**Kick-off: rover for inspecting underground mines**

Our customer is a start-up selling gas, dust and heat surveys to mines. It needs its first rovers at pilot sites this season, then 25 a year. We build a four-wheeled, battery-driven rover that patrols by remote command and carries bought instruments. The sites will keep asking to move or swap these.

**Where it goes**
- Walkways beside conveyors: at most 600 mm wide, 750 long and 700 high. It must turn round in a 1 m wide drive.
- Ramps of 15 %, which it must climb laden and stand still on.
- Rubble 60 mm high must pass beneath it. It takes 30 mm steps at 1.5 m/s, laden.
- Dripping water: IP22 for the base. It works only in ventilated roads, without certification for explosive atmospheres.

**What it does**
- Speed 3 m/s, 2 h on a charge, 24 V.
- Two people lift it: at most 40 kg with instruments. It then takes 10 kg more.
- A palm-operated stop halts it from 3 m/s within 2 m, even without power.

**What it carries**
- Laser scanner, 105 x 102 x 162 mm, M5 threads in both flanks; its 270° view should stay clear.
- Depth camera 90 x 25 x 25, thermal camera 45 x 45 x 68 and dust monitor 162 x 111 x 66, each with a 1/4-20 socket.
- Gas detector 131 x 70 x 52, with a toothed belt clip.
- Laptop 360 x 232 x 20, to be taken off by hand.
- At least 8 m of spare network lead, 6.5 mm thick.

It is a mid-priced machine: cost matters, but a failed survey costs the customer more. Sites must be able to change a wheel themselves.

We have our own assembly bench and test area. Local subcontractors offer casting, moulding, machining, sheet metal, welding, printing, coating and electronics assembly.

# The design

**What the mine asks of it**

I plan for 34.5 kg with instruments and 44.5 kg laden.
- Ramp: 44.5 × 9.81 × 0.148 = 65 N, or 1.4 N m at each 175 mm wheel.
- Turn on the spot at friction 0.7: up to 0.7 × 109 N × 0.0875 m = 6.7 N m a wheel. This counts all of the friction as drive; part of it acts sideways, so it is on the safe side.
- Step: I assume a blow of 2 kN at one wheel. This needs testing.

**Decisions**

1. **Turning in a 1 m drive: skid steering.** Steered front wheels at 30° lock would need a radius of 450 / tan 30° = 780 mm, so they can't turn round there. A tyre turned that far also sweeps about 158 mm of width instead of 82. Four fixed wheels on a 450 mm wheelbase and track turn within a circle of about 0.82 m. The price is the 6.7 N m above.

2. **Drive: a gearless motor in each wheel.** A geared motor would hold better without power, but puts a gearbox on every moving corner. The ramp doesn't need one: a 150 W outer-rotor motor gives 3.4 N m without a break, 4.4 N m for a quarter of an hour and 9 N m peak. At 330 rpm the wheel runs at 3.0 m/s. Three Hall sensors give 90 counts a turn, or 6 mm of travel each, so no separate encoder is needed.

3. **Axle: fixed, hollow, 15 mm.** The motor lead leaves through its 8 mm bore. A 2 kN blow, 65 mm outside the arm's cradle, bends it with 130 N m. At the clamp's flat the section modulus is about 245 mm³, so the stress is about 530 MPa. That calls for 42CrMo4. Two 6002 bearings carry the wheel; the inner one takes 2 × 30.5 / 51 = 1.2 kN.

4. **Rough floor: four sprung arms.** A rigid frame lifts a wheel on any uneven floor and passes each step to the scanner. Each arm gives 26 mm at the wheel, 20 of it upward. Both arms of a side share one fork at mid-length, so they can be 211 mm long. With the pivot 112 mm up, a wheel's pull shifts its load by 112 / 211 = 0.53 of that pull. In the laden turn that is 41 N of the corner's 109 N; an arm half as long would shift 81 N.

5. **Arm and shock.** The wheel's middle lies 105 mm outside the arm's mid-plane, so 2 kN twists it with 210 N m. A solid 24 x 24 mm root in 6061 sees about 73 MPa of shear. At full bump the shock takes 2 × 212 / 120 = 3.5 kN; I size for 3.6 kN. Its upper post is solid 42CrMo4, 10 mm thick: 3.6 kN × 5.7 mm gives about 210 MPa. A light spring and nitrogen share the load, and rubber buffers end both strokes.

6. **Base: a closed steel tub.** An open profile frame would need separate boxes against drips. A 2 mm S355 trough with two welded end walls is chassis and enclosure in one. Corner plates spread the posts' loads, and a welded nut bar takes each fork's lower screws. The lid rests on foam at the ends and sealant along the sides.

7. **Instruments that move: a slotted cage.** A welded tube frame needs new holes for every change. A cage of 30 mm profile, 340 x 450 x 330 mm, takes a bracket anywhere along its slots. It bolts to two rails on the base.

8. **Scanner: ahead of the cage.** Standing on the top plate, its 162 mm would end at about 727 mm, over the limit. Hung in front, it and its guard end at 629 mm. Its beam runs at 599 mm, 12 mm above the laptop; 25 mm lower, the laptop's front right corner would shade about 10° at the edge of the field. The bumper reaches about 10 mm ahead of the scanner; 18 mm shorter, it would let a post between the wheels hit the scanner first. The laptop lies on top, on pads that pull apart.

9. **Power and stopping.** The pack is 24 V, 15 Ah. Four motors at 17 A and 7 A for the rest make 75 A, behind an 80 A fuse. Each drive has its own 20 A fuse. The stop button drops the contactor and four relays, which short the motor phases. That brakes with 240 N for each m/s and needs no power.

10. **Leads.** Each 6 mm motor lead rises beside its arm in a slack bow, so the arm can droop. Its plug passes through the arm's bore, so a wheel comes off with its lead. A converter feeds laptop, router, hub and scanner, because braking lifts the bus to 31 V and the scanner stands only 30 V.

**Making 25 a year**

No piece repays a mould or a die at this volume.
- Tub, end walls, lid, brackets and plates: laser-cut, and bent where needed. Bends and holes must suit standard tools.
- Arms and forks: milled from block, with every bore reachable by a straight cutter.
- Rims, motor covers, carriers, axles and most shock parts: turned, with matching seats cut in one chucking where they must run true.
- Nose, tail, round cover and spool: PA12, printed in powder. Lamp lenses: clear printed resin.
- Profiles: sawn and drilled.
- Bought: motor parts, tyres, bearings, seals, pack, contactor, relays, converter and instruments.

**Putting it together**

1. Press the nuts into the tub, weld in nut bars and end walls, then coat it.
2. Fit corner plates, forks, tail and shock posts.
3. Build each wheel round its stator; the shaft seal goes on last, over a sleeve.
4. Build and charge the shocks, hang arms and shocks, clamp the axles.
5. Fit bumper, nose, drive boards and relays, then the battery under its strap, then the lid and rails.
6. Bolt on the cage's lower frame with its floor, then add the roof, brackets and instruments.
7. Fit the round cover last, over finished wiring.

For service, a wheel needs two clamp screws and one plug. The dust monitor needs two screws and the round cover four.

**Check against the brief**

The holding brakes and the stiffer tub named below are not yet in the model that follows. Both must be made before its release.

- Size: met, 537 of 600 mm wide over the hub caps, 637 of 750 long, 629 of 700 high.
- Turning in 1 m: met for room, about 0.82 m. At up to 6.7 N m, or 7.5 at 50 kg, the laden turn can exceed the motors' 4.4 N m rating, and on very grippy floor it reaches their 9 N m peak, so turns on the spot must be short. How long the windings bear one must be worked out before release.
- 60 mm rubble: met, about 73 mm under the arms at full bump.
- Mass under 40 kg: 34.5 kg by estimate, but the sum of all pieces may come to 39 kg. The holding brakes and the stiffer tub may need more than the 1 kg then left, so it must be weighed with both, and any excess taken off the cage.
- 10 kg more on a 15 % ramp: met for torque, about 1.9 N m at 50 kg with 0.3 for rolling, against 3.4 N m.
- Standing on the ramp: met under power, with 1.6 N m a wheel against 3.4, **missed** without it. Laden it creeps at up to 73 / 240 = 0.30 m/s, so it must be chocked before switching off. After a stop or a fault nobody may be there to do so: two wheels need spring-applied holding brakes, together good for more than 50 × 9.81 × 0.148 × 0.0875 = 6.4 N m. Whether they fit the 25 mm between hub and arm must still be checked.
- 3 m/s: met on the level, where 330 rpm takes 18.3 + 0.4 = 18.7 V of the pack's 24.
- 2 h: to be tested; the rover stops at a tenth of its 360 Wh, so 324 Wh allow a mean of 162 W.
- 30 mm step at 1.5 m/s: **missed** for daily use, since such blows may bring the tub's bend to yield. Once that is stiffened, the step is to be tested. Higher steps must be taken slower.
- Stop within 2 m: to be tested on the level, where I expect about 1 m; **missed** on the ramp, where it creeps on without those brakes.
- IP22: to be tested.
- Clear 270° view: met. The beam runs at 599 mm and the laptop ends at 587; the guard's neck stands in the blind quarter.
- Spare lead: met, the spool has room for about 10 m, against 8.
- Instrument fits: met, with the 102 mm scanner between cheeks 102.8 apart, 4.9 mm of thread in each 1/4-20 socket and the 24 mm belt clip between ears 25 apart.
- Wheel change: met, the 14.5 mm plug passes the 15 mm bore.
- Laptop off by hand: not shown; the pull of its four pads must be measured, and the pads made smaller if it is too much.
- Price: not costed.
- First rovers this season: not shown; delivery times must be asked.

Other weak spots: a 2 kN blow may bring the tub's bend above a corner plate just to yield. The 30 mm step may bring such blows on every patrol, so that bend must be stiffened, and the stresses there and at the axle's flat worked out for repeated blows. A shock that loses its gas rests on its buffer, about 20 mm lower, so ride height must be checked before each patrol. The nose lamps mark the rover but don't light its way. Unlit roads need a headlamp, which isn't in the model yet; the customer must say whether there are any.

design.py (build123d, millimetres) builds the pieces and their assembly, and ends with product, the parts list, where each made piece names the folder of its shop programs. Its other words: bodies: what moves as one, the first standing still; joins: how the copies of a body hold; joints: a tree, each at 0 in the pose drawn; stops: copies that meet at the end of a range; loops: pins that close a linkage; rolls: how it runs on the floor; springs: their two ends; cables: drawn only; order: each copy with the way it comes from, and how far; show: about six seconds of the product at work; along: threaded on before the wire is fixed; carries: the load of its use; yearly: how many are made in a year; spec: the ratings, loads, sizes and flows of such a product; drives: what moves each axis; tools: tool points with their payload. Part 1 of 4:

FILE: design.py
"""Mine inspection rover: a skid-steered base on four sprung hub motors, and a cage of instruments.

x is the rover's left, -y its front, z up. The origin lies on the floor amid the wheels.
"""

import math
from functools import cache

from build123d import *


# ---------------------------------------------------------------- running gear
WHEELBASE, TRACK = 450, 450
TYRE_D, TYRE_W = 175, 82
AXLE_Z = TYRE_D / 2
TREAD_PITCHES, TREAD_DEPTH = 24, 3
TYRE_BORE, TYRE_BASE, TYRE_SQUEEZE, KNURL_Z = 96, 4, 0.5, 18  # stretched 4 % onto the rim's knurl, and squeezed by each flange
CORNERS = {"front left": (1, -1), "front right": (-1, -1), "rear left": (1, 1), "rear right": (-1, 1)}

# Hub motor. Its z runs outward from the middle of the tyre, its x points up.
RIM_D, RIM_BORE, RIM_FLANGE_D, BEAD_Z = 100, 88, 108, 29
RIM_BACK, LIP_BACK, LIP_FRONT, LIP_BORE = -35, -31, -25, 72
COVER_SCREWS, OUTER_PCD, INNER_PCD = 6, 94, 80
OUTER_FACE, INNER_FACE, BOSS_FACE, SEAL_FACE = 37, -34, 40, -40
RIB_W, RIB_DEPTH, RIB_RADII = 5, 8, (20, 40)
AXLE_D, BEARING_D, BEARING_W = 15, 32, 9  # 6002
SEAL_D, SEAL_W, CAP_BORE = 26, 7, 28
INNER_BEARING_Z, OUTER_BEARING_Z = -25, 26
AXLE_END, AXLE_BORE, COLLAR_D, CARRIER_BORE = -99, 8, 19, 17
AXLE_FLAT, LEAD_SLOT, LEAD_SLOT_W = 5.5, (-14, 6), 7.6
AXLE_TIP_D, AXLE_CONE = 12.5, 3.5  # lead-in for the seal, DIN 3760
KEY_W, KEY_L, KEY_Z, KEY_SUNK = 5, 12, 14.5, 3  # DIN 6885 A 5 x 5 x 12
WEB_Z, CARRIER_BACK, CARRIER_HOLES, CARRIER_HOLE_D, CARRIER_PCD = (8, 18), -13, 3, 8, 32
LEAD_D, PHASE_WIRE_D = 6, 1.9  # three phases of 1.3 mm2 and six signal cores 0.9 across, in a jacket 0.7 thick
LEAD_BEND, LEAD_ANGLE, LEAD_TURN_Z, SHIM_T, END_FLOAT = 18.5, 55, 1.5, 0.5, 0.05
SLOTS, POLES, STATOR_D, STATOR_BORE, STACK, COIL_END = 27, 30, 77, 46, (-18, 16), 5
MAGNET_BORE, MAGNET_T, MAGNET_Z = 78, 2.5, (-19, 19)
HALL_RADII, HALL_HEEL, HALL_W, HALL_T, HALL_Z = (10, 42), 6, 42, 1.2, STACK[1] + COIL_END + 1
HALL_SCREWS, HALL_SEAT_R, WIRE_CHANNEL = [(11, 15.5), (11, -15.5)], 26.5, 22
TIMING_PIN_D, TIMING_PIN_L, TIMING_R, TIMING_ANGLE = 2, 12, 24.2, 3 * 360 / SLOTS  # under the middle of a tooth
SLIP, PLATED_SLIP, GLUE_GAP, SPIGOT_PLAY = 0.03, 0.05, 0.1, 0.1  # on the diameter, off the shaft
BEARING_SEAT = BEARING_D - 0.01  # M7, with retaining compound: the outer rings turn under load, in warm aluminium
JOURNAL_D = AXLE_D - 0.01  # g6: the inner rings stand still, and slide on

# Suspension, given for a front corner; the rear ones face the other way.
# It is sized for a blow of 2 kN at a wheel, which is 3.6 kN in the shock: laden, a 30 mm step at 1.5 m/s.
ARM_X, ARM_W, ARM_HUB_R, MOUTH = 120, 24, 12, 0.4
# A wheel's pull shifts its load by PIVOT_Z / ARM_REACH of that pull, so the arms are as long and as low as the belly allows: 0.53.
PIVOT_Y, PIVOT_Z, PIVOT_D, POST_D = 14, 112, 12, 10
BUSH_D, BUSH_L, EYE_BUSH_D, EYE_BUSH_L, BUSH_FLANGE = 14, 12, 12, 10, 1
ARM_REACH, ARM_DROP = WHEELBASE / 2 - PIVOT_Y, PIVOT_Z - AXLE_Z
BLOCK_OUT, BLOCK_L, BLOCK_UNDER = 40, 38, 12
STAY_L, STAY_W, STAY_T = 48, 7, 8
CLAMP_X, CLAMP_W, CLAMP_T, CLAMP_PITCH, CLAMP_GAP, CLAMP_PLAY = 26, 24, 6, 25, 0.5, 0.6
HORN_REACH, HORN_DROP, HORN_R, CLEVIS_W, CLEVIS_DEPTH, SHOCK_PIN_D = ARM_REACH + 18, 2, 8, 10, 17, 6
FORK_GAP, FORK_CHEEK, FORK_W, FORK_ROOT, FORK_TOP = ARM_W + 2 * BUSH_FLANGE + 0.4, 6.8, 56, 16, 29
FORK_LOW, FORK_HIGH, FORK_DOWELS, FOOT_TOP = (37, 2), (17, 82), [(0, 38), (0, 82)], 94  # screws and dowels: y, and z over the pivots
FORK_SCREWS = [(s * y, z) for y, z in (FORK_LOW, FORK_HIGH) for s in (1, -1)]
NUT_BAR_L, NUT_BAR_W, NUT_BAR_T = 120, 18, 6
FORK_GRIP, FORK_SEAT_D, DOWEL_D, DOWEL_L, CLIP_ROOM = 6, 12, 5, 12, (50, 11, 4)
CORNER_PLATE_T, PLATE_SCREWS, PLATE_EDGE = 8, [(166, 146), (166, 197), (122, 197)], 9
POST_FOOT, POST_FLATS, POST_STUD, POST_HOLE, POST_ROOT_R = (24, 5), 22, 20, 10.2, 0.4
SHOCK_L, SHOCK_ANGLE, SHOCK_DROOP, SHOCK_BUMP = 118, 36, 4, 12
BARREL_D, BARREL_BORE, BARREL_END, BARREL_EYE_W, SPRING_SEAT = 19, 15, -76, 9, -17
SPRING_D, SPRING_WIRE, SPRING_COILS, SPRING_FITTED, SPRING_FREE = 14.2, 1.7, 11, 40, 47
ROD_D, PISTON_T, GLAND_FLATS, EYE_NECK, EYE_R, EYE_W = 8, 4, 17, 18, 7, 9.2
EYE_MOUTH = 1.6
ROD_PLAY, ROD_STUD, STUD_COLLAR, STUD_RELIEF, ROD_CONE = 0.07, 10.5, 1.5, 2, (7.2, 1.4)  # the chrome takes 0.03 of the play; the cone leads the seals on
BUFFER_D, BUFFER_T, REBOUND_D, REBOUND_T, BUFFER_BORE, BUFFER_WASHER = 16, 6, 14, 3, 7.7, (6.4, 18, 1.6)
PISTON_TOP = SPRING_SEAT - SPRING_FITTED
ROD_SHOULDER = EYE_NECK + BUFFER_WASHER[2] - SHOCK_L
GLAND_FACE = ROD_SHOULDER + BUFFER_T + SHOCK_BUMP
GLAND_TOP = PISTON_TOP - PISTON_T - REBOUND_T - SHOCK_DROOP
PISTON_FLATS, SPIGOT_D, SPIGOT_L, SPIGOT_FLATS = 14.1, 9.6, 5, 8
WIPER_D, WIPER_T, WIPER_MOUTH, WIPER_SUNK, WIPER_PLAY = 12, 2, 10, 1.4, 0.2
ROD_CORD, ROD_GROOVE_D, GLAND_CORD, GLAND_GROOVE_D, BARREL_MOUTH, GROOVE_W = 1.5, 10.4, 1, 14.6, 16.2, 2  # O-rings, squeezed by a fifth
MOUTH_CONE, GLAND_COLLAR = (17, 1.1), 1.5  # 20 deg, wider than the gland's O-ring
VALVE_D, VALVE_L, VALVE_Z, VALVE_SUNK, GAS_WAY_D, GAS_WAY_TOP = 5, 6, -13, 0.4, 6, -10
ROD_SEAL_Z, GLAND_GROOVE_Z = BARREL_END + 2, BARREL_END + GLAND_COLLAR
GLAND_THREAD_Z = GLAND_GROOVE_Z + GROOVE_W
SHOCK_TOP_Y = PIVOT_Y + HORN_REACH - SHOCK_L * math.cos(math.radians(SHOCK_ANGLE))
SHOCK_TOP_Z = PIVOT_Z - HORN_DROP + SHOCK_L * math.sin(math.radians(SHOCK_ANGLE))

# ---------------------------------------------------------------- body
SHEET, DECK_Z, CLEARANCE = 2, 215, 100
TUB_X, TUB_Y, TUB_FLANGE, TUB_BEND_R, TUB_TOP = 96, 180, 28, 3, DECK_Z - SHEET
FLOOR_TAB_X, FLOOR_TAB_W, TAB_PLAY, BULKHEAD_EAR = 60, 16, 0.2, 4
COVER_SEAL_W, COVER_SEAL_T, COVER_SEAL_GAP = 10, 3, 2
MOTOR_SOCKET, NOSE_GROMMET, TAIL_GROMMET = {-1: (72, 162), 1: (72, 151)}, (0, 198), (0, 187)  # x, z; the sockets lie behind the bumper and under the tail
MOTOR_LEAD_BOW = {-1: 238, 1: 235}  # from the middle, front and rear; the slack lets the arm droop
MOTOR_SOCKET_D, SOCKET_BACK, PLUG_L, NOSE_HOLE, TAIL_HOLE = 12, 10, 26, 20, 30
COVER_NOSE, COVER_SHOULDER, COVER_TAIL, SKIRT_ANGLE = (143, -254), (154, -168), (134, 262), 52
INLAY_FRONT, INLAY_BACK = 108, (86, -216)
NOSE_FACE, NOSE_WING, NOSE_BOTTOM, NOSE_BROW, WALL = (42, -246), (117, -256), 174, 207, 3
NOSE_ROOM_Y, RECEIVER, RECEIVER_Z = -233, (40, 22, 14), 197
NOSE_SCREWS = [(x * s, z) for x, z in ((80, 196), (40, 181)) for s in (1, -1)]
TRIM_SCREWS, TRIM_T = [(68, -229), (-68, -229)], 1.5
GRILLE_SLOTS, GRILLE_PITCH, GRILLE_SLOT, GRILLE_AT = 12, 5.5, (3, 4), (0, -241.5, 208)
WING_FIELD, WING_FIELD_AT = (17, 7), (129, 206)
LAMP_Z, LAMP_BOARD, LAMP_SUNK, LENS_T = 199.5, (58, 8, 1), 8, 2
LENS_FLUTES, LENS_FLUTE = (2, -3), (0.8, 0.4)
IMU_Y, IMU_PITCH = -208, 40
TAIL_X, TAIL_Y, TAIL_BOTTOM = 92, 254, 162
TAIL_SCREWS = [(x, z) for x in (78, -78) for z in (168, 207)]
PANEL_Z, PLUG_ELBOW = 187, (26, 20)
PANEL_UNITS = {  # x, z and hole
    "charge": (-68, PANEL_Z, 20.2), "meter": (-33, PANEL_Z, 22.3), "switch": (0, PANEL_Z, 22.3),
    "control fuse": (32, PANEL_Z - 10, 12.3), "payload fuse": (32, PANEL_Z + 10, 12.3), "payload": (66, PANEL_Z, 16.2),
}
BUMPER_Z, BUMPER_T, BUMPER_EDGE = 152, 8, 2
BUMPER_SCREWS = [(x, y) for x in (47, -47) for y in (-191, -203)]
ANGLE_LEG, ANGLE_T, ANGLE_L, ANGLE_SCREWS = 30, 4, 120, [(28, 134), (-28, 134)]
RAIL_X, RAIL_H, RAIL_Y, RAIL_SCREWS = 110, 15, (-172, 266), (-135, -45, 45, 135)
CELLS, CELL_PITCH, PACK = (5, 7), 19.5, (100, 140, 71)  # 7 in series, 5 in parallel
STRAP_T, STRAP_W, STRAP_FOOT, STRAP_TONGUE, PACK_PLAY, PAD_T, PAD_GAP = 1.5, 64, 78, (40, 14), 0.5, 6, 4
STRAP_SCREWS = [(x, y) for x in (67, -67) for y in (20, -20)]
FLOOR_Z = CLEARANCE + SHEET
STRAP_Z = FLOOR_Z + PACK[2] + PAD_GAP
BOARD_T, STANDOFF_L = 1.6, 8
DRIVE_BOARD, DRIVE_HOLES, DRIVE_AT = (80, 72), (72, 64), (44, 122)
DRIVE_SOCKETS = {"phases": (0, -29), "Hall": (22, -31), "supply": (0, 30), "link": (-22, 31)}
CONTROL_BOARD, CONTROL_HOLES, LINK_SOCKETS = (88, 58), (80, 50), (26, 24)
CONTROL_SOCKETS = {"supply": (-8, 24), "stop": (8, 24), "coil": (39, 10), "brakes": (39, -10), "payload": (-39, 10), "receiver": (-39, -10), "IMU": (-8, -24), "lamps": (8, -24)}
WALL_UNIT_Y, WALL_UNIT_Z, WALL_UNIT_PITCH = 56, 160, 24
RELAY_Y, RELAY_Z, RELAY = 115, 175, (40, 30, 26)

# ---------------------------------------------------------------- cage
BAR, SLOT_W, SLOT_LIP, SLOT_ROOM, SLOT_DEPTH, CORE_D = 30, 8.2, 2.1, 16.5, 9, 6.8  # profile 30, slot 8
CAGE_W, CAGE_L, CAGE_H, CAGE_FRONT = 340, 450, 330, -178
CAGE_Z = DECK_Z + RAIL_H
CAGE_TOP, CAGE_BACK = CAGE_Z + CAGE_H, CAGE_FRONT + CAGE_L
POST_X, FRONT_Y, BACK_Y = (CAGE_W - BAR) / 2, CAGE_FRONT + BAR / 2, CAGE_BACK - BAR / 2
LOW_Z, HIGH_Z = CAGE_Z + BAR / 2, CAGE_TOP - BAR / 2
POST_L, LONG_L, MID_Y = CAGE_H - 2 * BAR, CAGE_L - 2 * BAR, CAGE_FRONT + CAGE_L / 2
CORNER_LEG, CORNER_W, CORNER_T, CORNER_HOLE = 35, 28, 4, 21
PLATE_T, PLATE_R = 3, 4  # cage sheet and its inner bend radius
SHELF_Z = CAGE_Z + BAR + PLATE_T  # the top of the floor plate
TOP_T, TOP_LAP, TOP_EAR = 5, 5, 22
CAGE_WASHER = (6.4, 12, 1.6)  # ISO 7089 M6
TOP_SCREWS = [(92, FRONT_Y), (-100, FRONT_Y), (-35, BACK_Y), (110, BACK_Y)]
GUSSET_SCREWS = [(FRONT_Y, 520), (-122, HIGH_Z), (-95, HIGH_Z)]
SHELF_TOPS, SHELF_DROP = (502, 472), 14
HOOK_Z, HOOK_PITCH, HOOK_T = 410, 40, 4
CAMERA_X, CAMERA_Z, CAMERA_Y, CAMERA_BRACKET_W = 141, 512, -208, 30
SCANNER_X, SCANNER_Y, SCANNER_Z = 18, -239, 510  # the foot of its grey body; the beam, 89 higher, clears the laptop
SCANNER_W, SCANNER_BACK, SCANNER_BODY_H, SCANNER_HOOD_H = 102, 54, 68, 45
SCANNER_PLAY = 0.4  # a side, for paint and bending; the bracket's cheeks spring in as their screws are tightened
SCANNER_SCREWS, SCANNER_PITCH, GUARD_PITCH = [(-4, 57), (-4, 41), (33, 57)], 74, 80
GAS_X, GAS_Y, GAS_Z, GAS_LEAN, GAS_CLIP, GAS_CLIP_W, GAS_PITCH = 58, -217, 229, 22, 106, 24, 30
GAS_TOOTH_Z, GAS_TOOTH_W, GAS_EARS = (57, 65), 10, 15
DUST_X, DUST_Y, DUST_KNOBS = 121, -64, [(10, 38), (38, 38)]
TRAY_SCREWS, TRAY_LIP = [(0, 90), (-64, -44)], (-55.2, 18)
STOP_Y, STOP_PITCH, STOP_DROP, STOP_SLOPE, STOP_REACH = 130, 44, 24, 55, 30
DRUM_AT, DRUM_D, DRUM_H = (-38, -46), 196, 90
DRUM_PCD, DRUM_EARS, DRUM_EAR = 208, (4, 45), (16, 4)  # count and first angle; width and thickness
CONVERTER_PITCH = 90
ROUTER_X, ROUTER_Y, ROUTER_Z, STAND_PITCH = 145, 115, 303, 100
SPOOL_X, SPOOL_Z, SPOOL_D, SPOOL_W, SPOOL_PITCH = 0, 530, 144, 52, 40
LAPTOP, LAPTOP_AT, LAPTOP_PAD_T = (232, 360, 20), (-15, 42), 2
LEAD_NOTCH, CLIP_Z, CABLE_CLIPS = (-80, 237), 11, [(-30, 75), (-62, 75), (-62, 135)]
TRIPOD_SOCKET, TRIPOD_SCREW_L = 6.5, 7.9  # ISO 1222, 1/4-20: the socket takes 5 of thread

CLEAR = {3: 3.4, 4: 4.5, 5: 5.5, 6: 6.6, 6.35: 6.8, 8: 8.5}  # clearance holes
CLINCH_HOLE = {3: 4.2, 4: 5.4, 5: 6.4, 6: 8.75}
FOOT = (Align.CENTER, Align.CENTER, Align.MIN)
HEAD = (Align.CENTER, Align.CENTER, Align.MAX)
X, Y, Z = Vector(1, 0, 0), Vector(0, 1, 0), Vector(0, 0, 1)


# ================================================================ sketch and sheet helpers
def outline(points, plane=Plane.XY):
    """A closed sketch through (u, v) or (u, v, corner radius)."""
    with BuildSketch(plane) as sketch:
        Polygon(*[p[:2] for p in points], align=None)
        for p in points:
            if len(p) > 2 and p[2]:
                fillet(sketch.vertices().sort_by_distance((p[0], p[1], 0))[0], p[2])
    return sketch.sketch


def chamfered(points):
    """Replaces each (r, z, chamfer) by the two ends of that chamfer."""
    out = []
    for k, p in enumerate(points):
        if len(p) == 2:
            out.append(p)
            continue
        for q in (points[k - 1], points[(k + 1) % len(points)]):
            share = p[2] / math.dist(p[:2], q[:2])
            out.append((p[0] + (q[0] - p[0]) * share, p[1] + (q[1] - p[1]) * share))
    return out


def half_section(points):
    """The sketch of a turned piece, to be revolved about z."""
    return outline(chamfered(points), Plane.XZ)


def both_sides(half):
    """A symmetric outline from its half on +u."""
    return [*half, *[(-p[0], *p[1:]) for p in reversed(half)]]


def folded(line, t, r):
    """The section of a strip of thickness t that lies to the left of a line, bent at inner radius r."""
    ways = [(Vector(*b) - Vector(*a)).normalized() for a, b in zip(line, line[1:])]
    near, far = [], []
    for k, p in enumerate(line):
        a, b = ways[max(k - 1, 0)], ways[min(k, len(ways) - 1)]
        shift, turn = Z.cross(a + b) * (t / (1 + a.dot(b))), a.cross(b).Z
        radii = (0, 0) if abs(turn) < 1e-6 else (r + t, r) if turn > 0 else (r, r + t)
        near.append((*p, radii[0]))
        far.append((p[0] + shift.X, p[1] + shift.Y, radii[1]))
    return near + far[::-1]


def skirt(a, b, angle, leg):
    """A flange bent down from the edge a-b of a sheet on z = 0 that lies to the edge's right."""
    way = Vector(*b) - Vector(*a)
    edge = Plane(origin=(*a, 0), x_dir=way, z_dir=Z)
    axis = Axis((*a, -SHEET), way)
    with BuildPart() as flange:
        with BuildSketch(Plane(origin=(*a, 0), x_dir=way, z_dir=way.cross(Z))):
            Rectangle(way.length, SHEET, align=Align.MIN)
        revolve(axis=Axis((*a, -SHEET), -way), revolution_arc=angle)
        extrude(outline([(0, 0), (way.length, 0), *leg], edge).rotate(axis, -angle), SHEET)
    return flange.part


def grid(pitch):
    return [(sx * pitch[0] / 2, sy * pitch[1] / 2) for sx in (1, -1) for sy in (1, -1)]


def ring(d, count, start=0):
    return [(d / 2 * math.cos(a), d / 2 * math.sin(a)) for k in range(count) for a in [math.radians(start + 360 * k / count)]]


def holes(points, d, plane=Plane.XY):
    """A sketch of round holes."""
    with BuildSketch(plane) as sketch:
        with Locations(*points):
            Circle(d / 2)
    return sketch.sketch


# ================================================================ wheel
AXLE_TOP = OUTER_BEARING_Z + BEARING_W
SHIM_Z = INNER_BEARING_Z + BEARING_W
COLLAR_Z = SHIM_Z + END_FLOAT + SHIM_T  # the shim is picked at assembly to leave this float
CLAMP_Z = ARM_X + CLAMP_X - TRACK / 2
AXLE_OUTSIDE = [
    (AXLE_TIP_D / 2, AXLE_END), ((AXLE_D - SLIP) / 2, AXLE_END + AXLE_CONE),
    ((AXLE_D - SLIP) / 2, SEAL_FACE - 4), (JOURNAL_D / 2, SEAL_FACE - 3), (JOURNAL_D / 2, COLLAR_Z),
    (COLLAR_D / 2, COLLAR_Z, 0.3), (COLLAR_D / 2, WEB_Z[0], 0.3), ((CARRIER_BORE - SLIP) / 2, WEB_Z[0]),
    ((CARRIER_BORE - SLIP) / 2, OUTER_BEARING_Z, 0.3), (JOURNAL_D / 2, OUTER_BEARING_Z), (JOURNAL_D / 2, AXLE_TOP, 0.5),
]
CARRIER_OUTSIDE = [((STATOR_BORE - GLUE_GAP) / 2, CARRIER_BACK, 0.5), ((STATOR_BORE - GLUE_GAP) / 2, STACK[1]), (HALL_SEAT_R, STACK[1]), (HALL_SEAT_R, HALL_Z, 0.3)]
CARRIER_INSIDE = [(CARRIER_BORE / 2, HALL_Z, 0.3), (CARRIER_BORE / 2, WEB_Z[0], 0.6), (20.3, WEB_Z[0]), (20.3, CARRIER_BACK, 0.5)]
RIM_OUTSIDE = [(RIM_FLANGE_D / 2, RIM_BACK, 1.5), (RIM_FLANGE_D / 2, -BEAD_Z, 0.3), (RIM_D / 2, -BEAD_Z), (RIM_D / 2, BEAD_Z, 0.5)]
RIM_INSIDE = [
    (RIM_BORE / 2, BEAD_Z, 0.5), (RIM_BORE / 2, MAGNET_Z[0]), (42, MAGNET_Z[0]), (42, LIP_FRONT), (LIP_BORE / 2, LIP_FRONT),
    (LIP_BORE / 2, LIP_BACK, 0.5), (44.5, LIP_BACK), (44.5, RIM_BACK, 0.5),
]
OUTER_COVER_OUTSIDE = [
    ((RIM_BORE - SPIGOT_PLAY) / 2, OUTER_BEARING_Z, 0.5), ((RIM_BORE - SPIGOT_PLAY) / 2, BEAD_Z), (RIM_FLANGE_D / 2, BEAD_Z, 0.3),
    (RIM_FLANGE_D / 2, OUTER_FACE, 2), (26, OUTER_FACE), (22, BOSS_FACE),
]
OUTER_COVER_INSIDE = [(CAP_BORE / 2, BOSS_FACE, 0.5), (CAP_BORE / 2, AXLE_TOP), (BEARING_SEAT / 2, AXLE_TOP), (BEARING_SEAT / 2, OUTER_BEARING_Z, 0.5)]
INNER_COVER_OUTSIDE = [
    (17, SEAL_FACE, 0.5), (19, INNER_FACE), (44, INNER_FACE, 0.5), (44, LIP_BACK, 0.3), ((LIP_BORE - SPIGOT_PLAY) / 2, LIP_BACK),
    ((LIP_BORE - SPIGOT_PLAY) / 2, -BEAD_Z, 0.5), (19, -BEAD_Z), (19, SHIM_Z, 0.5),
]
INNER_COVER_INSIDE = [(BEARING_SEAT / 2, SHIM_Z, 0.5), (BEARING_SEAT / 2, INNER_BEARING_Z), (SEAL_D / 2, INNER_BEARING_Z), (SEAL_D / 2, SEAL_FACE, 0.7)]
HUB_CAP_OUTSIDE = [((CAP_BORE - 0.1) / 2, AXLE_TOP + 0.5, 0.5), ((CAP_BORE - 0.1) / 2, BOSS_FACE), (19, BOSS_FACE), (19, BOSS_FACE + 2, 1), (6, BOSS_FACE + 2), (6, BOSS_FACE + 3.5, 0.5)]


def solid_section(outside):
    """Closes the outside of a turned piece along its axis."""
    return [(0, outside[0][1]), *outside, (0, outside[-1][1])]


def make_axle():
    with BuildPart() as axle:
        revolve(half_section(solid_section(AXLE_OUTSIDE)), Axis.Z)
        extrude(holes([(0, 0)], AXLE_BORE), -AXLE_END, both=True, mode=Mode.SUBTRACT)
        with Locations((AXLE_FLAT, 0, CLAMP_Z)):  # the flat under the clamp takes the motor's reaction
            Box(AXLE_D, 2 * AXLE_D, CLAMP_W + CLAMP_PLAY, align=(Align.MIN, Align.CENTER, Align.CENTER), mode=Mode.SUBTRACT)
        with BuildSketch(Plane.YZ):  # the lead's way from the bore to the stator
            with Locations((0, sum(LEAD_SLOT) / 2)):
                SlotOverall(LEAD_SLOT[1] - LEAD_SLOT[0], LEAD_SLOT_W, rotation=90)
        extrude(amount=COLLAR_D, mode=Mode.SUBTRACT)
        with BuildSketch(Plane.YZ.offset(CARRIER_BORE / 2 - KEY_SUNK)):
            with Locations((0, KEY_Z)):
                SlotOverall(KEY_L, KEY_W, rotation=90)
        extrude(amount=KEY_W, mode=Mode.SUBTRACT)
    return axle.part


def make_key():
    with BuildPart() as key:
        with BuildSketch(Plane.YZ):
            SlotOverall(KEY_L, KEY_W, rotation=90)
        extrude(amount=KEY_W)
    return key.part


KEYWAY_TO, HALL_THREAD_DEPTH, HALL_HOLE_DEPTH = CARRIER_BORE / 2 + 2.3, 8, 10.5
TIMING_PIN, TIMING_PIN_Z = ring(2 * TIMING_R, 1, TIMING_ANGLE), HALL_Z + HALL_T + 0.5 - TIMING_PIN_L


def make_stator_carrier():
    """The Hall board is screwed on its face. One pin through its flange, bonded with the stator, clocks that below and the board above."""
    face = Plane.XY.offset(HALL_Z)
    with BuildPart() as carrier:
        revolve(half_section(CARRIER_OUTSIDE + CARRIER_INSIDE), Axis.Z)
        with Locations((0, 0, WEB_Z[1])):  # the lead's cores fan out here
            Box(STATOR_D, WIRE_CHANNEL, HALL_Z, align=FOOT, mode=Mode.SUBTRACT)
        extrude(holes(ring(CARRIER_PCD, CARRIER_HOLES), CARRIER_HOLE_D), HALL_Z, mode=Mode.SUBTRACT)
        Box(KEYWAY_TO, KEY_W, WEB_Z[1], align=(Align.MIN, Align.CENTER, Align.MIN), mode=Mode.SUBTRACT)
        extrude(holes(TIMING_PIN, TIMING_PIN_D), HALL_Z, mode=Mode.SUBTRACT)
        extrude(holes(HALL_SCREWS, 3, face), -HALL_THREAD_DEPTH, mode=Mode.SUBTRACT)
        extrude(holes(HALL_SCREWS, 2.5, face), -HALL_HOLE_DEPTH, mode=Mode.SUBTRACT)
    return carrier.part


YOKE_R, SHOE_R, TOOTH_W = 27, 36.5, 3.4


def make_stator():
    with BuildPart() as stator:
        with BuildSketch(Plane.XY.offset(STACK[0])):
            Circle(STATOR_D / 2)
            Circle(SHOE_R, mode=Mode.SUBTRACT)
            with PolarLocations(STATOR_D / 2, SLOTS, 180 / SLOTS):
                Rectangle(6, 1.8, mode=Mode.SUBTRACT)
            with PolarLocations((YOKE_R + SHOE_R) / 2, SLOTS):
                Rectangle(SHOE_R - YOKE_R + 2, TOOTH_W)
            Circle(YOKE_R)
            Circle(STATOR_BORE / 2, mode=Mode.SUBTRACT)
        extrude(amount=STACK[1] - STACK[0])
        with Locations(Location((0, 0, TIMING_PIN_Z - 0.5), (0, 0, TIMING_ANGLE))):  # notch for the timing pin
            Box(TIMING_R + TIMING_PIN_D / 2 + 0.2, TIMING_PIN_D + 0.05, TIMING_PIN_L, align=(Align.MIN, Align.CENTER, Align.MIN), mode=Mode.SUBTRACT)
    return stator.part


def make_winding():  # each coil is drawn solid
    stack = STACK[1] - STACK[0]
    with BuildPart() as coil:
        for r, w in ((YOKE_R + 0.2, 6), (SHOE_R - 0.5, 7.8)):
            with BuildSketch(Plane.YZ.offset(r)):
                RectangleRounded(w, stack + 2 * COIL_END, 2)
        loft(ruled=True)
        Box(2 * STATOR_D, TOOTH_W, stack, mode=Mode.SUBTRACT)
    with BuildPart() as winding:
        with Locations((0, 0, sum(STACK) / 2)):
            with PolarLocations(0, SLOTS):
                add(coil.part)
        with BuildSketch(Plane.XY.offset(STACK[0] - COIL_END - 0.5)):  # links from coil to coil
            Circle(YOKE_R + 3)
            Circle(YOKE_R + 1, mode=Mode.SUBTRACT)
        extrude(amount=3)
    return winding.part


def make_magnet_ring():
    with BuildPart() as rotor:
        with BuildSketch(Plane.XY.offset(MAGNET_Z[0])):
            Circle(MAGNET_BORE / 2 + MAGNET_T)
            with PolarLocations(MAGNET_BORE / 2, POLES):
                Rectangle(4 * MAGNET_T, 1, mode=Mode.SUBTRACT)
            Circle(MAGNET_BORE / 2, mode=Mode.SUBTRACT)
            add(Circle((RIM_BORE - GLUE_GAP) / 2, mode=Mode.PRIVATE) - Circle(MAGNET_BORE / 2 + MAGNET_T, mode=Mode.PRIVATE))
        extrude(amount=MAGNET_Z[1] - MAGNET_Z[0])
    return rotor.part


def make_hall_board():
    """It is fitted with its parts downward."""
    with BuildPart() as board:
        with BuildSketch():
            Circle(HALL_RADII[1])
            with Locations((HALL_HEEL, 0)):
                Rectangle(HALL_RADII[1], HALL_W, align=(Align.MIN, Align.CENTER), mode=Mode.INTERSECT)
            Circle(HALL_RADII[0], mode=Mode.SUBTRACT)
            add(holes(HALL_SCREWS, 3.2), mode=Mode.SUBTRACT)
            add(holes([(x, -y) for x, y in TIMING_PIN], TIMING_PIN_D + 0.1), mode=Mode.SUBTRACT)
        extrude(amount=HALL_T)
    return board.part


def lead_way(top, bottom):
    """The corners of the motor lead's way: through the carrier, and by the slot into the axle's bore."""
    r = CARRIER_PCD / 2
    return [(r, 0, top), (r, 0, LEAD_TURN_Z), (0, 0, LEAD_TURN_Z - r / math.tan(math.radians(LEAD_ANGLE))), (0, 0, bottom)]


def make_lead_sleeve():
    corners = lead_way(WEB_Z[1] + 0.5, LEAD_SLOT[0] - 10)
    with BuildPart() as sleeve:
        with BuildLine():
            FilletPolyline(*corners, radius=LEAD_BEND)
        with BuildSketch(Plane(corners[0])):
            Circle(LEAD_SLOT_W / 2 - 0.1)
            Circle(LEAD_D / 2 + 0.15, mode=Mode.SUBTRACT)
        sweep()
        split(bisect_by=Plane.XY.offset(LEAD_SLOT[0] + 4))
    return sleeve.part


def make_lead_bush():
    """Squeezed between lead and axle, it seals the bore and takes the lead's pull."""
    r, R = LEAD_D / 2, AXLE_BORE / 2 + 0.2
    with BuildPart() as bush:
        revolve(half_section([(r, 8), (R, 8, 0.6), (R, 0), (6, 0), (6, -2), (r + 0.8, -12), (r, -12)]), Axis.Z)
    return bush.part


OUTER_THREAD_DEPTH, OUTER_HOLE_DEPTH = 9, 11


def make_rim():
    with BuildPart() as rim:
        revolve(half_section(RIM_OUTSIDE + RIM_INSIDE), Axis.Z)
        extrude(holes(ring(OUTER_PCD, COVER_SCREWS), 3, Plane.XY.offset(BEAD_Z)), -OUTER_THREAD_DEPTH, mode=Mode.SUBTRACT)
        extrude(holes(ring(OUTER_PCD, COVER_SCREWS), 2.5, Plane.XY.offset(BEAD_Z)), -OUTER_HOLE_DEPTH, mode=Mode.SUBTRACT)
        extrude(holes(ring(INNER_PCD, COVER_SCREWS), 3, Plane.XY.offset(LIP_BACK)), LIP_FRONT - LIP_BACK, mode=Mode.SUBTRACT)
    return rim.part


def rib_pockets():
    """The pockets between the outer cover's ribs."""
    with BuildSketch(Plane.XY.offset(OUTER_BEARING_Z)) as pockets:
        Circle(RIB_RADII[1])
        Circle(RIB_RADII[0], mode=Mode.SUBTRACT)
        with PolarLocations(sum(RIB_RADII) / 2, COVER_SCREWS):
            Rectangle(RIB_RADII[1], RIB_W, mode=Mode.SUBTRACT)
        fillet(pockets.vertices(), 4.5)
    return pockets.sketch


def make_outer_cover():
    with BuildPart() as cover:
        revolve(half_section(OUTER_COVER_OUTSIDE + OUTER_COVER_INSIDE), Axis.Z)
        extrude(rib_pockets(), RIB_DEPTH, mode=Mode.SUBTRACT)
        extrude(holes(ring(OUTER_PCD, COVER_SCREWS), CLEAR[3]), BOSS_FACE, mode=Mode.SUBTRACT)
    return cover.part


def make_inner_cover():
    with BuildPart() as cover:
        revolve(half_section(INNER_COVER_OUTSIDE + INNER_COVER_INSIDE), Axis.Z)
        extrude(holes(ring(INNER_PCD, COVER_SCREWS), CLEAR[3]), SEAL_FACE, mode=Mode.SUBTRACT)
    return cover.part


def make_hub_cap():
    with BuildPart() as cap:
        revolve(half_section(solid_section(HUB_CAP_OUTSIDE)), Axis.Z)
    return cap.part


CROWN_R, SHOULDER_Z, LUG_ANGLE = TYRE_D / 2, 31.4, 6
SIDEWALL_RIB = [(63, 38), (63.5, 40.5), (65, 40.5), (65.5, 38)]
TREAD_BLOCKS = [  # one side of one pitch: along the tread, across it
    [(-13, 1.4), (5.5, 1.4), (9.5, 8), (-9, 8)],
    [(-1, 10.4), (17, 10.4), (12, 17), (-6, 17)],
    [(-10, 19.4), (8.5, 19.4), (11.5, 24), (9, 29), (-9.5, 29), (-7, 24)],
]


def tyre_section(half):
    return outline([*half, *[(p[0], -p[1], *p[2:]) for p in half[::-1]]], Plane.XZ)


def make_tyre():
    floor, side, bead, lip = CROWN_R - TREAD_DEPTH, TYRE_W / 2, TYRE_BORE / 2, RIM_FLANGE_D / 2 + 0.5
    carcass = [(bead, BEAD_Z + TYRE_SQUEEZE), (lip, BEAD_Z + TYRE_SQUEEZE), (lip, 35.5, 2), (63, side - 0.5, 10), (floor - 7, side - 5), (floor - 2, 30.2), (floor, 9.2)]
    lug = [(CROWN_R - 2.3, SHOULDER_Z), (CROWN_R - 4, side - 1, 8), (72, side, 0), (70, side - 5), (79, SHOULDER_Z)]
    with BuildPart() as pitch:
        for block in TREAD_BLOCKS:
            for s in (1, -1):
                extrude(outline([(s * u, s * v) for u, v in block], Plane.YZ.offset(4 - floor)), -10)
        revolve(tyre_section([(floor - 5, SHOULDER_Z), (CROWN_R - 2.3, SHOULDER_Z), (CROWN_R, 9.2)]), Axis.Z, mode=Mode.INTERSECT)
        for s in (1, -1):
            for turn in (181 - 180 / TREAD_PITCHES, 181):
                revolve(outline([(p[0], s * p[1], *p[2:]) for p in lug], Plane.XZ.rotated((0, 0, turn))), Axis.Z, LUG_ANGLE)
    with BuildPart() as tyre:
        revolve(tyre_section(carcass), Axis.Z)
        revolve(tyre_section([(bead + TYRE_BASE, 22, 2), (57, 22), (63, 33, 4), (77, 30, 6)]), Axis.Z, mode=Mode.SUBTRACT)  # closed air chamber
        for s in (1, -1):  # a rib round each sidewall
            revolve(outline([(r, s * z) for r, z in SIDEWALL_RIB], Plane.XZ), Axis.Z)
        with PolarLocations(0, TREAD_PITCHES):
            add(pitch.part)
    return tyre.part


def race(r, play):  # the balls are drawn as a band of the outer ring, in the inner one's groove
    """Where a bearing's rings meet."""
    near, far = BEARING_W / 3 + play, 2 * BEARING_W / 3 - play
    return [(r, 0), (r, near), (r - 1, near), (r - 1, far), (r, far), (r, BEARING_W)]


def make_bearing_inner():
    with BuildPart() as inner:
        revolve(half_section([(AXLE_D / 2, 0, 0.3), *race(10.6, 0), (AXLE_D / 2, BEARING_W, 0.3)]), Axis.Z)
    return inner.part


def make_bearing_outer():
    with BuildPart() as outer:
        revolve(half_section([(BEARING_D / 2, 0, 0.3), (BEARING_D / 2, BEARING_W, 0.3), *race(10.8, 0.05)[::-1]]), Axis.Z)
    return outer.part


def make_shaft_seal():
    r, R = AXLE_D / 2, SEAL_D / 2
    with BuildPart() as seal:
        revolve(half_section([(r + 1, 0), (R, 0, 0.3), (R, SEAL_W, 0.6), (R - 1.5, SEAL_W), (R - 1.5, 1.5), (r + 2, 1.5), (r + 2, 6), (r + 0.8, 6), (r, 5), (r, 4.5), (r + 1, 2)]), Axis.Z)
    return seal.part


# ================================================================ suspension
def arm_outline():
    """The swing arm from the side, about its pivot: (y, z, corner radius)."""
    slope = math.atan2(ARM_DROP, ARM_REACH)
    turned = lambda u, v: (u * math.cos(slope) - v * math.sin(slope), u * math.sin(slope) + v * math.cos(slope))
    under, tip = -ARM_DROP - BLOCK_UNDER, -HORN_REACH - HORN_R
    throat = -HORN_REACH + HORN_R
    return [
        (*turned(ARM_HUB_R, ARM_HUB_R), ARM_HUB_R - 1), (*turned(ARM_HUB_R, -ARM_HUB_R), ARM_HUB_R - 1),
        (-ARM_REACH + BLOCK_L / 2 + 4, under, 10), (tip, under, 6), (tip, HORN_R - HORN_DROP, HORN_R - 0.5),
        (throat, HORN_R - HORN_DROP, HORN_R - 0.5), (throat, throat * math.tan(slope) + ARM_HUB_R / math.cos(slope), 7),
    ]


BLOCK_TOP = AXLE_FLAT - CLAMP_GAP - ARM_DROP
CLAMP_HOLES = [(CLAMP_X, -ARM_REACH + s * CLAMP_PITCH / 2) for s in (1, -1)]


STAY_ROOT = BLOCK_L / 2 - ARM_REACH
STAY_EDGE = [(BLOCK_OUT, STAY_ROOT), (ARM_W / 2, STAY_ROOT + STAY_L)]  # x, y


def block_outline():
    """The cradle for the axle and the stay behind it, from the side."""
    under, front, end, low = -ARM_DROP - BLOCK_UNDER, -ARM_REACH - BLOCK_L / 2, STAY_ROOT + STAY_L + 3, BLOCK_TOP - STAY_T
    return [(STAY_ROOT, under, 2), (STAY_ROOT, low, 6.5), (end, low), (end, BLOCK_TOP), (front, BLOCK_TOP, 2), (front, under, 2)]


def stay_waste():
    """What is cut away outside the stay, from above."""
    (out, root), (side, end) = STAY_EDGE
    return [(out + 0.5 * (out - side), root - 0.5 * STAY_L, 4.5), (out + 0.5 * (out - side), end + 10, 4.5), (side, end + 10, 4.5), (side, end, 4.5)]


def stay_window():
    (out, root), (side, end) = STAY_EDGE
    share = 1 - STAY_W * math.hypot(STAY_L, out - side) / (STAY_L * (out - side))
    return [(side, root, 4.5), (side + share * (out - side), root, 4.5), (side, root + share * STAY_L, 4.5)]


@cache
def make_swing_arm():
    """Front left and rear right. It is solid, since the wheel twists it with 105 N m for each kN."""
    under = -ARM_DROP - BLOCK_UNDER
    with BuildPart() as arm:
        extrude(outline(arm_outline(), Plane.YZ), ARM_W / 2, both=True)
        extrude(outline(block_outline(), Plane.YZ), BLOCK_OUT)
        for points in (stay_waste(), stay_window()):
            extrude(outline(points), under - 1, mode=Mode.SUBTRACT)
        for at, d in (((0, 0), BUSH_D), ((-ARM_REACH, -ARM_DROP), AXLE_D), ((-HORN_REACH, -HORN_DROP), SHOCK_PIN_D)):
            extrude(holes([at], d, Plane.YZ), BLOCK_OUT, both=True, mode=Mode.SUBTRACT)
        with Locations((0, -HORN_REACH, HORN_R - HORN_DROP)):  # clevis for the shock's eye
            Box(CLEVIS_W, 4 * HORN_R, CLEVIS_DEPTH, align=HEAD, mode=Mode.SUBTRACT)
        extrude(holes(CLAMP_HOLES, 6), under, mode=Mode.SUBTRACT)
        mouths = arm.edges().filter_by(GeomType.CIRCLE).filter_by(lambda e: e.is_closed and abs(abs(e.arc_center.X) - ARM_W / 2) < 0.01)
        chamfer(mouths, MOUTH)
    return arm.part


def make_mirrored_arm():
    """Front right and rear left."""
    with BuildPart() as arm:
        add(mirror(make_swing_arm(), Plane.YZ, mode=Mode.PRIVATE))
    return arm.part


def make_axle_clamp():
    with BuildPart() as clamp:
        with BuildSketch():
            RectangleRounded(CLAMP_W, BLOCK_L + 4, 3)
            with Locations((0, CLAMP_PITCH / 2), (0, -CLAMP_PITCH / 2)):
                Circle(CLEAR[6] / 2, mode=Mode.SUBTRACT)
        extrude(amount=CLAMP_T)
    return clamp.part


PLATE_X = TUB_X + CORNER_PLATE_T
FORK_MID = ARM_X - TUB_X
FORK_FOOT, FORK_OUT = FORK_MID - FORK_GAP / 2, FORK_MID + FORK_GAP / 2 + FORK_CHEEK
FORK_BORES = both_sides([(PIVOT_Y, 0)])
FOOT_OUTLINE = both_sides([(FORK_SCREWS[0][0] + 9, -ARM_HUB_R, 4), (FORK_SCREWS[0][0] + 9, 12, 6), (FORK_W / 2 - 2, FORK_TOP + 14, 8), (FORK_W / 2 - 2, FOOT_TOP, 6)])
BOSS_OUTLINE = both_sides([(FORK_W / 2, -ARM_HUB_R, 8), (FORK_W / 2, FORK_TOP, 8)])
CLIP_OUTLINE = both_sides([(CLIP_ROOM[0] / 2, -2 * ARM_HUB_R, 5.5), (CLIP_ROOM[0] / 2, CLIP_ROOM[1], 5.5)])


def make_pivot_bracket():
    """One fork for both arms of a side. The tub's wall lies on x = 0, and the foot reaches from its floor to its flange."""
    with BuildPart() as fork:
        extrude(outline(FOOT_OUTLINE, Plane.YZ), FORK_FOOT)
        extrude(outline(BOSS_OUTLINE, Plane.YZ), FORK_OUT)
        with Locations((FORK_MID, 0, FORK_ROOT)):
            Box(FORK_GAP, 2 * FORK_W, FORK_W, align=HEAD, mode=Mode.SUBTRACT)
        extrude(outline(CLIP_OUTLINE, Plane.YZ), CLIP_ROOM[2], mode=Mode.SUBTRACT)  # the pins' clips go in from below
        for points, d in ((FORK_BORES, PIVOT_D), (FORK_DOWELS, DOWEL_D), (FORK_SCREWS, CLEAR[6])):
            extrude(holes(points, d, Plane.YZ), FORK_OUT, mode=Mode.SUBTRACT)
        extrude(holes(FORK_SCREWS, FORK_SEAT_D, Plane.YZ.offset(FORK_GRIP)), FORK_FOOT, mode=Mode.SUBTRACT)
        chamfer(fork.edges().filter_by(lambda e: e.is_closed).group_by(Axis.X)[-1], MOUTH)
    return fork.part


NUT_BAR_THREADS = both_sides([(FORK_LOW[0], 0)])


def make_nut_bar():
    """Takes the pivot bracket's lower screws, and leads their pull into the tub's floor. Two screws hold it on the wall while its ends are TIG welded."""
    with BuildPart() as bar:
        with BuildSketch():
            RectangleRounded(NUT_BAR_L, NUT_BAR_W, 3)
            with Locations(*NUT_BAR_THREADS):
                Circle(6 / 2, mode=Mode.SUBTRACT)
        extrude(amount=NUT_BAR_T)
    return bar.part

def make_corner_plate():
    """Leads the moment of the shock's post from the thin wall to the bulkhead and the tub's flange. Drawn on (y, z) of a rear corner."""
    (y0, z0), _, (y1, z1) = PLATE_SCREWS
    e, near = PLATE_EDGE, round(SHOCK_TOP_Y - POST_FOOT[0] / 2 - 3)
    points = [(y0 + e, z0 - e, 6), (y0 + e, z1 + e, 6), (y1 - e, z1 + e, 6), (y1 - e, z1 - e, 6), (near, z1 - 17, 5), (near, z0 + 19, 8), (y0 - e, z0 - e, 6)]
    with BuildPart() as plate:
        extrude(outline(points), CORNER_PLATE_T / 2, both=True)
        for spots, d in ((PLATE_SCREWS, CLEAR[6]), ([(SHOCK_TOP_Y, SHOCK_TOP_Z)], POST_HOLE)):
            extrude(holes(spots, d), CORNER_PLATE_T, both=True, mode=Mode.SUBTRACT)
    return plate.part


PIVOT_GRIP, PIVOT_GROOVE = FORK_OUT - CLIP_ROOM[2] + 0.3, (9, 1.2)  # DIN 6799: diameter, width
SHOCK_PIN_GRIP, SHOCK_GROOVE = ARM_W + 0.2, (4, 0.8)


def pin_outside(d, grip):
    """A headed pin that points to -z."""
    return [((d - PLATED_SLIP) / 2, -grip - 3, 0.6), ((d - PLATED_SLIP) / 2, 0), (d / 2 + 2, 0), (d / 2 + 2, 2.5, 0.6)]


def clevis_pin(d, grip, groove):
    r, end = groove[0] / 2, -grip - groove[1]
    with BuildPart() as pin:
        revolve(half_section(solid_section(pin_outside(d, grip))), Axis.Z)
        revolve(half_section([(r, -grip), (d, -grip), (d, end), (r, end)]), Axis.Z, mode=Mode.SUBTRACT)
    return pin.part


def make_pivot_pin():
    return clevis_pin(PIVOT_D, PIVOT_GRIP, PIVOT_GROOVE)


def make_shock_pin():
    return clevis_pin(SHOCK_PIN_D, SHOCK_PIN_GRIP, SHOCK_GROOVE)


def plain_bush(bore, d, length, flange):
    r, R, end = bore / 2, d / 2, BUSH_FLANGE - length
    with BuildPart() as bush:
        revolve(half_section([(r, end), (R, end, 0.5), (R, 0), (flange / 2, 0), (flange / 2, BUSH_FLANGE), (r, BUSH_FLANGE, 0.3)]), Axis.Z)
    return bush.part


POST_REACH = ARM_X - PLATE_X
POST_SHOULDER = POST_REACH - BARREL_EYE_W / 2 - BUSH_FLANGE - 0.2
POST_END, POST_R = POST_SHOULDER + EYE_BUSH_L + 0.4, (POST_D - PLATED_SLIP) / 2
POST_OUTSIDE = [
    (POST_D / 2, -POST_STUD, 1), (POST_D / 2, 0), (POST_FOOT[0] / 2, 0, 0.3), (POST_FOOT[0] / 2, POST_FOOT[1], 0.5), (9, POST_FOOT[1]),
    (9, POST_SHOULDER, 0.5), (POST_R, POST_SHOULDER), (POST_R, POST_END, 0.5),
]
POST_STUD_PLAIN, POST_TAP_DEPTH, POST_HOLE_DEPTH, POST_WASHER = CORNER_PLATE_T - 0.5, 8.5, 10, (5.3, 15, 1.2)


def make_shock_post():
    """Solid. Its M10 stud passes corner plate and wall, and a nut in the tub draws its foot down with 20 kN."""
    end = Plane.XY.offset(POST_END)
    with BuildPart() as post:
        revolve(half_section(solid_section(POST_OUTSIDE)), Axis.Z)
        fillet(post.edges().filter_by(GeomType.CIRCLE).sort_by_distance((0, 0, POST_SHOULDER))[0], POST_ROOT_R)
        Box(POST_FLATS, 2 * POST_FLATS, 4 * POST_END, mode=Mode.INTERSECT)
        extrude(holes([(0, 0)], 5, end), -POST_TAP_DEPTH, mode=Mode.SUBTRACT)
        extrude(holes([(0, 0)], 4.2, end), -POST_HOLE_DEPTH, mode=Mode.SUBTRACT)
    return post.part


# The shock's pieces share one origin: its upper eye, with the rod toward -z.
# It holds 5.3 ml of silicone oil of 200 cSt under 1.3 ml of nitrogen, charged to 14 bar with the rod out and again once the oil is saturated.
# The oil passes two flats on the piston: about 350 N s/m. In bump the gas drives it, so it damps with up to 225 N at ride height and 620 N at the buffer without cavitating.
# The gas carries three quarters and the spring (4 N/mm) a quarter of the 110 N at ride height, and 315 N together at the buffer. A rubber buffer ends the stroke either way.
BARREL_OUTSIDE = [(BARREL_D / 2, BARREL_END, 0.2), (BARREL_D / 2, 4), (5, 9)]
BARREL_MOUTH_INSIDE = [(MOUTH_CONE[0] / 2, BARREL_END), (BARREL_MOUTH / 2, BARREL_END + MOUTH_CONE[1]), (BARREL_MOUTH / 2, GLAND_THREAD_Z)]
BARREL_NECK, GLAND_THREAD, GLAND_THREAD_DEPTH = -10, 16, 10
GLAND_OUTSIDE = [
    (BARREL_D / 2, GLAND_FACE, 0.5), (BARREL_D / 2, BARREL_END), ((BARREL_MOUTH - SPIGOT_PLAY) / 2, BARREL_END), ((BARREL_MOUTH - SPIGOT_PLAY) / 2, GLAND_GROOVE_Z),
    (GLAND_GROOVE_D / 2, GLAND_GROOVE_Z), (GLAND_GROOVE_D / 2, GLAND_THREAD_Z), (GLAND_THREAD / 2, GLAND_THREAD_Z), (GLAND_THREAD / 2, GLAND_TOP, 0.7),
]
ROD_R, STUD_NECK = (ROD_D - ROD_PLAY) / 2, (ROD_SHOULDER - STUD_COLLAR - STUD_RELIEF, ROD_SHOULDER - STUD_COLLAR)
STUD_OUTSIDE = [(3, ROD_SHOULDER - ROD_STUD, 0.7), (3, STUD_NECK[0]), (2.3, STUD_NECK[0]), (2.3, STUD_NECK[1]), (3, STUD_NECK[1]), (3, ROD_SHOULDER)]
ROD_OUTSIDE = [
    (ROD_CONE[0] / 2, ROD_SHOULDER), (ROD_R, ROD_SHOULDER + ROD_CONE[1]), (ROD_R, PISTON_TOP - PISTON_T),
    (BARREL_BORE / 2 - 0.05, PISTON_TOP - PISTON_T, 0.3), (BARREL_BORE / 2 - 0.05, PISTON_TOP, 0.3), (SPIGOT_D / 2, PISTON_TOP), (SPIGOT_D / 2, PISTON_TOP + SPIGOT_L, 0.5),
]


def make_shock_barrel():
    with BuildPart() as barrel:
        revolve(half_section(solid_section(BARREL_OUTSIDE)), Axis.Z)
        end = Plane.XY.offset(BARREL_END)
        extrude(holes([(0, 0)], BARREL_BORE, end), SPRING_SEAT - BARREL_END, mode=Mode.SUBTRACT)
        extrude(holes([(0, 0)], GLAND_THREAD, end), GLAND_THREAD_DEPTH, mode=Mode.SUBTRACT)
        revolve(half_section(solid_section(BARREL_MOUTH_INSIDE)), Axis.Z, mode=Mode.SUBTRACT)
        extrude(holes([(0, 0)], GAS_WAY_D, end), GAS_WAY_TOP - BARREL_END, mode=Mode.SUBTRACT)
        extrude(holes([(0, VALVE_Z)], VALVE_D, Plane.XZ), BARREL_D, mode=Mode.SUBTRACT)  # port for the charging valve
        with Locations(*[(s * (BARREL_EYE_W + BARREL_D) / 2, 0, BARREL_NECK) for s in (1, -1)]):
            Box(BARREL_D, BARREL_D + 1, 2 * BARREL_D, align=FOOT, mode=Mode.SUBTRACT)
        extrude(holes([(0, 0)], EYE_BUSH_D, Plane.YZ), BARREL_D, both=True, mode=Mode.SUBTRACT)
    return barrel.part


def make_shock_gland():
    """The wiper lies in a groove, behind a lip that keeps it in and takes the bump buffer."""
    with BuildPart() as gland:
        revolve(half_section(solid_section(GLAND_OUTSIDE)), Axis.Z)
        extrude(holes([(0, 0)], ROD_D), -SHOCK_L, mode=Mode.SUBTRACT)
        extrude(holes([(0, 0)], ROD_GROOVE_D, Plane.XY.offset(ROD_SEAL_Z)), GROOVE_W / 2, both=True, mode=Mode.SUBTRACT)
        extrude(holes([(0, 0)], WIPER_MOUTH, Plane.XY.offset(GLAND_FACE)), WIPER_SUNK, mode=Mode.SUBTRACT)
        extrude(holes([(0, 0)], WIPER_D, Plane.XY.offset(GLAND_FACE + WIPER_SUNK)), WIPER_T + WIPER_PLAY, mode=Mode.SUBTRACT)
        Box(GLAND_FLATS, 2 * BARREL_D, 2 * SHOCK_L, mode=Mode.INTERSECT)
    return gland.part


def make_shock_rod():
    """Ground and hard-chromed. A spanner holds it by the spring's spigot while the eye is tightened."""
    with BuildPart() as rod:
        revolve(half_section(solid_section(STUD_OUTSIDE + ROD_OUTSIDE)), Axis.Z)
        Box(PISTON_FLATS, BARREL_D, 2 * SHOCK_L, mode=Mode.INTERSECT)  # the oil's ways past the piston
        with Locations(*[(s * (SPIGOT_FLATS + SPIGOT_D) / 2, 0, PISTON_TOP) for s in (1, -1)]):
            Box(SPIGOT_D, SPIGOT_D, 2 * SPIGOT_L, align=FOOT, mode=Mode.SUBTRACT)
    return rod.part


EYE_OUTLINE = [(EYE_R, -EYE_R, EYE_R - 0.5), (EYE_R, 4, 10), (5.5, EYE_NECK, 0.5), (-5.5, EYE_NECK, 0.5), (-EYE_R, 4, 10), (-EYE_R, -EYE_R, EYE_R - 0.5)]
EYE_THREAD_DEPTH, EYE_HOLE_DEPTH = 10.5, 12.2


def make_shock_eye():
    """It bears on a short land between two countersinks, so that it rocks on its pin as the arm twists."""
    with BuildPart() as eye:
        extrude(outline(EYE_OUTLINE, Plane.YZ), EYE_W / 2, both=True)
        extrude(holes([(0, 0)], SHOCK_PIN_D, Plane.YZ), EYE_W, both=True, mode=Mode.SUBTRACT)
        chamfer(eye.edges().filter_by(lambda e: e.is_closed), EYE_MOUTH)
        extrude(holes([(0, 0)], 6, Plane.XY.offset(EYE_NECK)), -EYE_THREAD_DEPTH, mode=Mode.SUBTRACT)
        extrude(holes([(0, 0)], 5, Plane.XY.offset(EYE_NECK)), -EYE_HOLE_DEPTH, mode=Mode.SUBTRACT)
    return eye.part


def washer(bore, d, t):
    with BuildPart() as disc:
        Cylinder(d / 2, t, align=FOOT)
        Cylinder(bore / 2, t, align=FOOT, mode=Mode.SUBTRACT)
    return disc.part


def make_shock_spring():
    return washer(SPRING_D - 2 * SPRING_WIRE, SPRING_D, SPRING_FITTED)


def make_bump_buffer():
    """90 Shore A, between the gland's face and a steel washer: 3.6 kN squeeze it by half."""
    return washer(BUFFER_BORE, BUFFER_D, BUFFER_T)


def make_rebound_buffer():
    return washer(BUFFER_BORE, REBOUND_D, REBOUND_T)


def make_charging_valve():
    """The filling needle goes in by its socket, through a rubber pellet that closes behind it."""
    with BuildPart() as valve:
        revolve(half_section([(0, -VALVE_L), (VALVE_D / 2, -VALVE_L, 0.5), (VALVE_D / 2, 0, 0.3), (0, 0)]), Axis.Z)
        with BuildSketch():
            RegularPolygon(1.25, 6, major_radius=False)
        extrude(amount=-2, mode=Mode.SUBTRACT)
    return valve.part


def o_ring(bore, cord):
    with BuildPart() as rubber:
        Torus((bore + cord) / 2, cord / 2)
    return rubber.part


def make_rod_wiper():
    """Its heel stands on z = 0, a little larger than the groove; its lip ends 0.6 short of the gland's face."""
    r, R, tip = ROD_D / 2 - 0.1, WIPER_D / 2 + 0.1, 0.6 - WIPER_SUNK
    with BuildPart() as wiper:
        revolve(half_section([(r, tip), (r + 0.4, tip), (WIPER_MOUTH / 2 - 0.1, 0), (R, 0), (R, WIPER_T, 0.3), (r + 0.5, WIPER_T), (r + 0.3, 0)]), Axis.Z)
    return wiper.part


def arm_swing(stroke):
    """Degrees by which the wheel's arm rises from the loaded pose when its shock shortens by stroke."""
    a, b = math.hypot(HORN_REACH, HORN_DROP), math.hypot(SHOCK_TOP_Y - PIVOT_Y, SHOCK_TOP_Z - PIVOT_Z)
    opening = lambda length: math.degrees(math.acos((a * a + b * b - length * length) / (2 * a * b)))
    return round(opening(SHOCK_L) - opening(SHOCK_L - stroke), 2)


# ================================================================ body
def fore_and_aft(points):
    return [(s * y, z) for y, z in points for s in (1, -1)]


RAIL_NUTS = [(s * RAIL_X, y) for s in (1, -1) for y in RAIL_SCREWS]
DRIVE_STANDOFFS = [(sx * DRIVE_AT[0] + x, sy * DRIVE_AT[1] + y) for sx, sy in CORNERS.values() for x, y in grid(DRIVE_HOLES)]
WALL_UNIT_SCREWS = [(y + s * WALL_UNIT_PITCH / 2, z) for y, z in ((WALL_UNIT_Y, WALL_UNIT_Z), (RELAY_Y, RELAY_Z)) for s in (1, -1)]


def make_tub():
    """Its clinch nuts and standoffs, and the front bulkhead's, are the hardened kind, for sheet up to 88 HRB."""
    line = both_sides([(TUB_X, CLEARANCE), (TUB_X, TUB_TOP - SHEET), (TUB_X + TUB_FLANGE, TUB_TOP - SHEET)])
    line = line[3:] + line[:3]
    with BuildPart() as tub:
        extrude(outline(folded(line, SHEET, TUB_BEND_R), Plane.XZ), TUB_Y - SHEET, both=True)
        with Locations(*both_sides([(FLOOR_TAB_X, 0, CLEARANCE)])):  # tabs that locate the bulkheads
            Box(FLOOR_TAB_W, 2 * TUB_Y, SHEET, align=FOOT)
        for points, d in [([(SHOCK_TOP_Y, SHOCK_TOP_Z)], POST_HOLE), (PLATE_SCREWS, CLINCH_HOLE[6]), (WALL_UNIT_SCREWS, CLEAR[4])]:
            extrude(holes(fore_and_aft(points), d, Plane.YZ), TUB_X, both=True, mode=Mode.SUBTRACT)
        for points, d in ((both_sides([FORK_LOW]), CLEAR[6]), (both_sides([FORK_HIGH]), CLINCH_HOLE[6]), (FORK_DOWELS, DOWEL_D + 0.2)):
            extrude(holes([(y, PIVOT_Z + z) for y, z in points], d, Plane.YZ), TUB_X, both=True, mode=Mode.SUBTRACT)
        for points, d in ((RAIL_NUTS, CLINCH_HOLE[4]), (DRIVE_STANDOFFS, CLINCH_HOLE[3]), (STRAP_SCREWS, CLEAR[4])):
            extrude(holes(points, d), DECK_Z, mode=Mode.SUBTRACT)
    return tub.part


WALL_X = TUB_X - SHEET
COVER_SEAL_Y, COVER_SEAL_Z = TUB_Y - SHEET / 2, TUB_TOP - COVER_SEAL_GAP
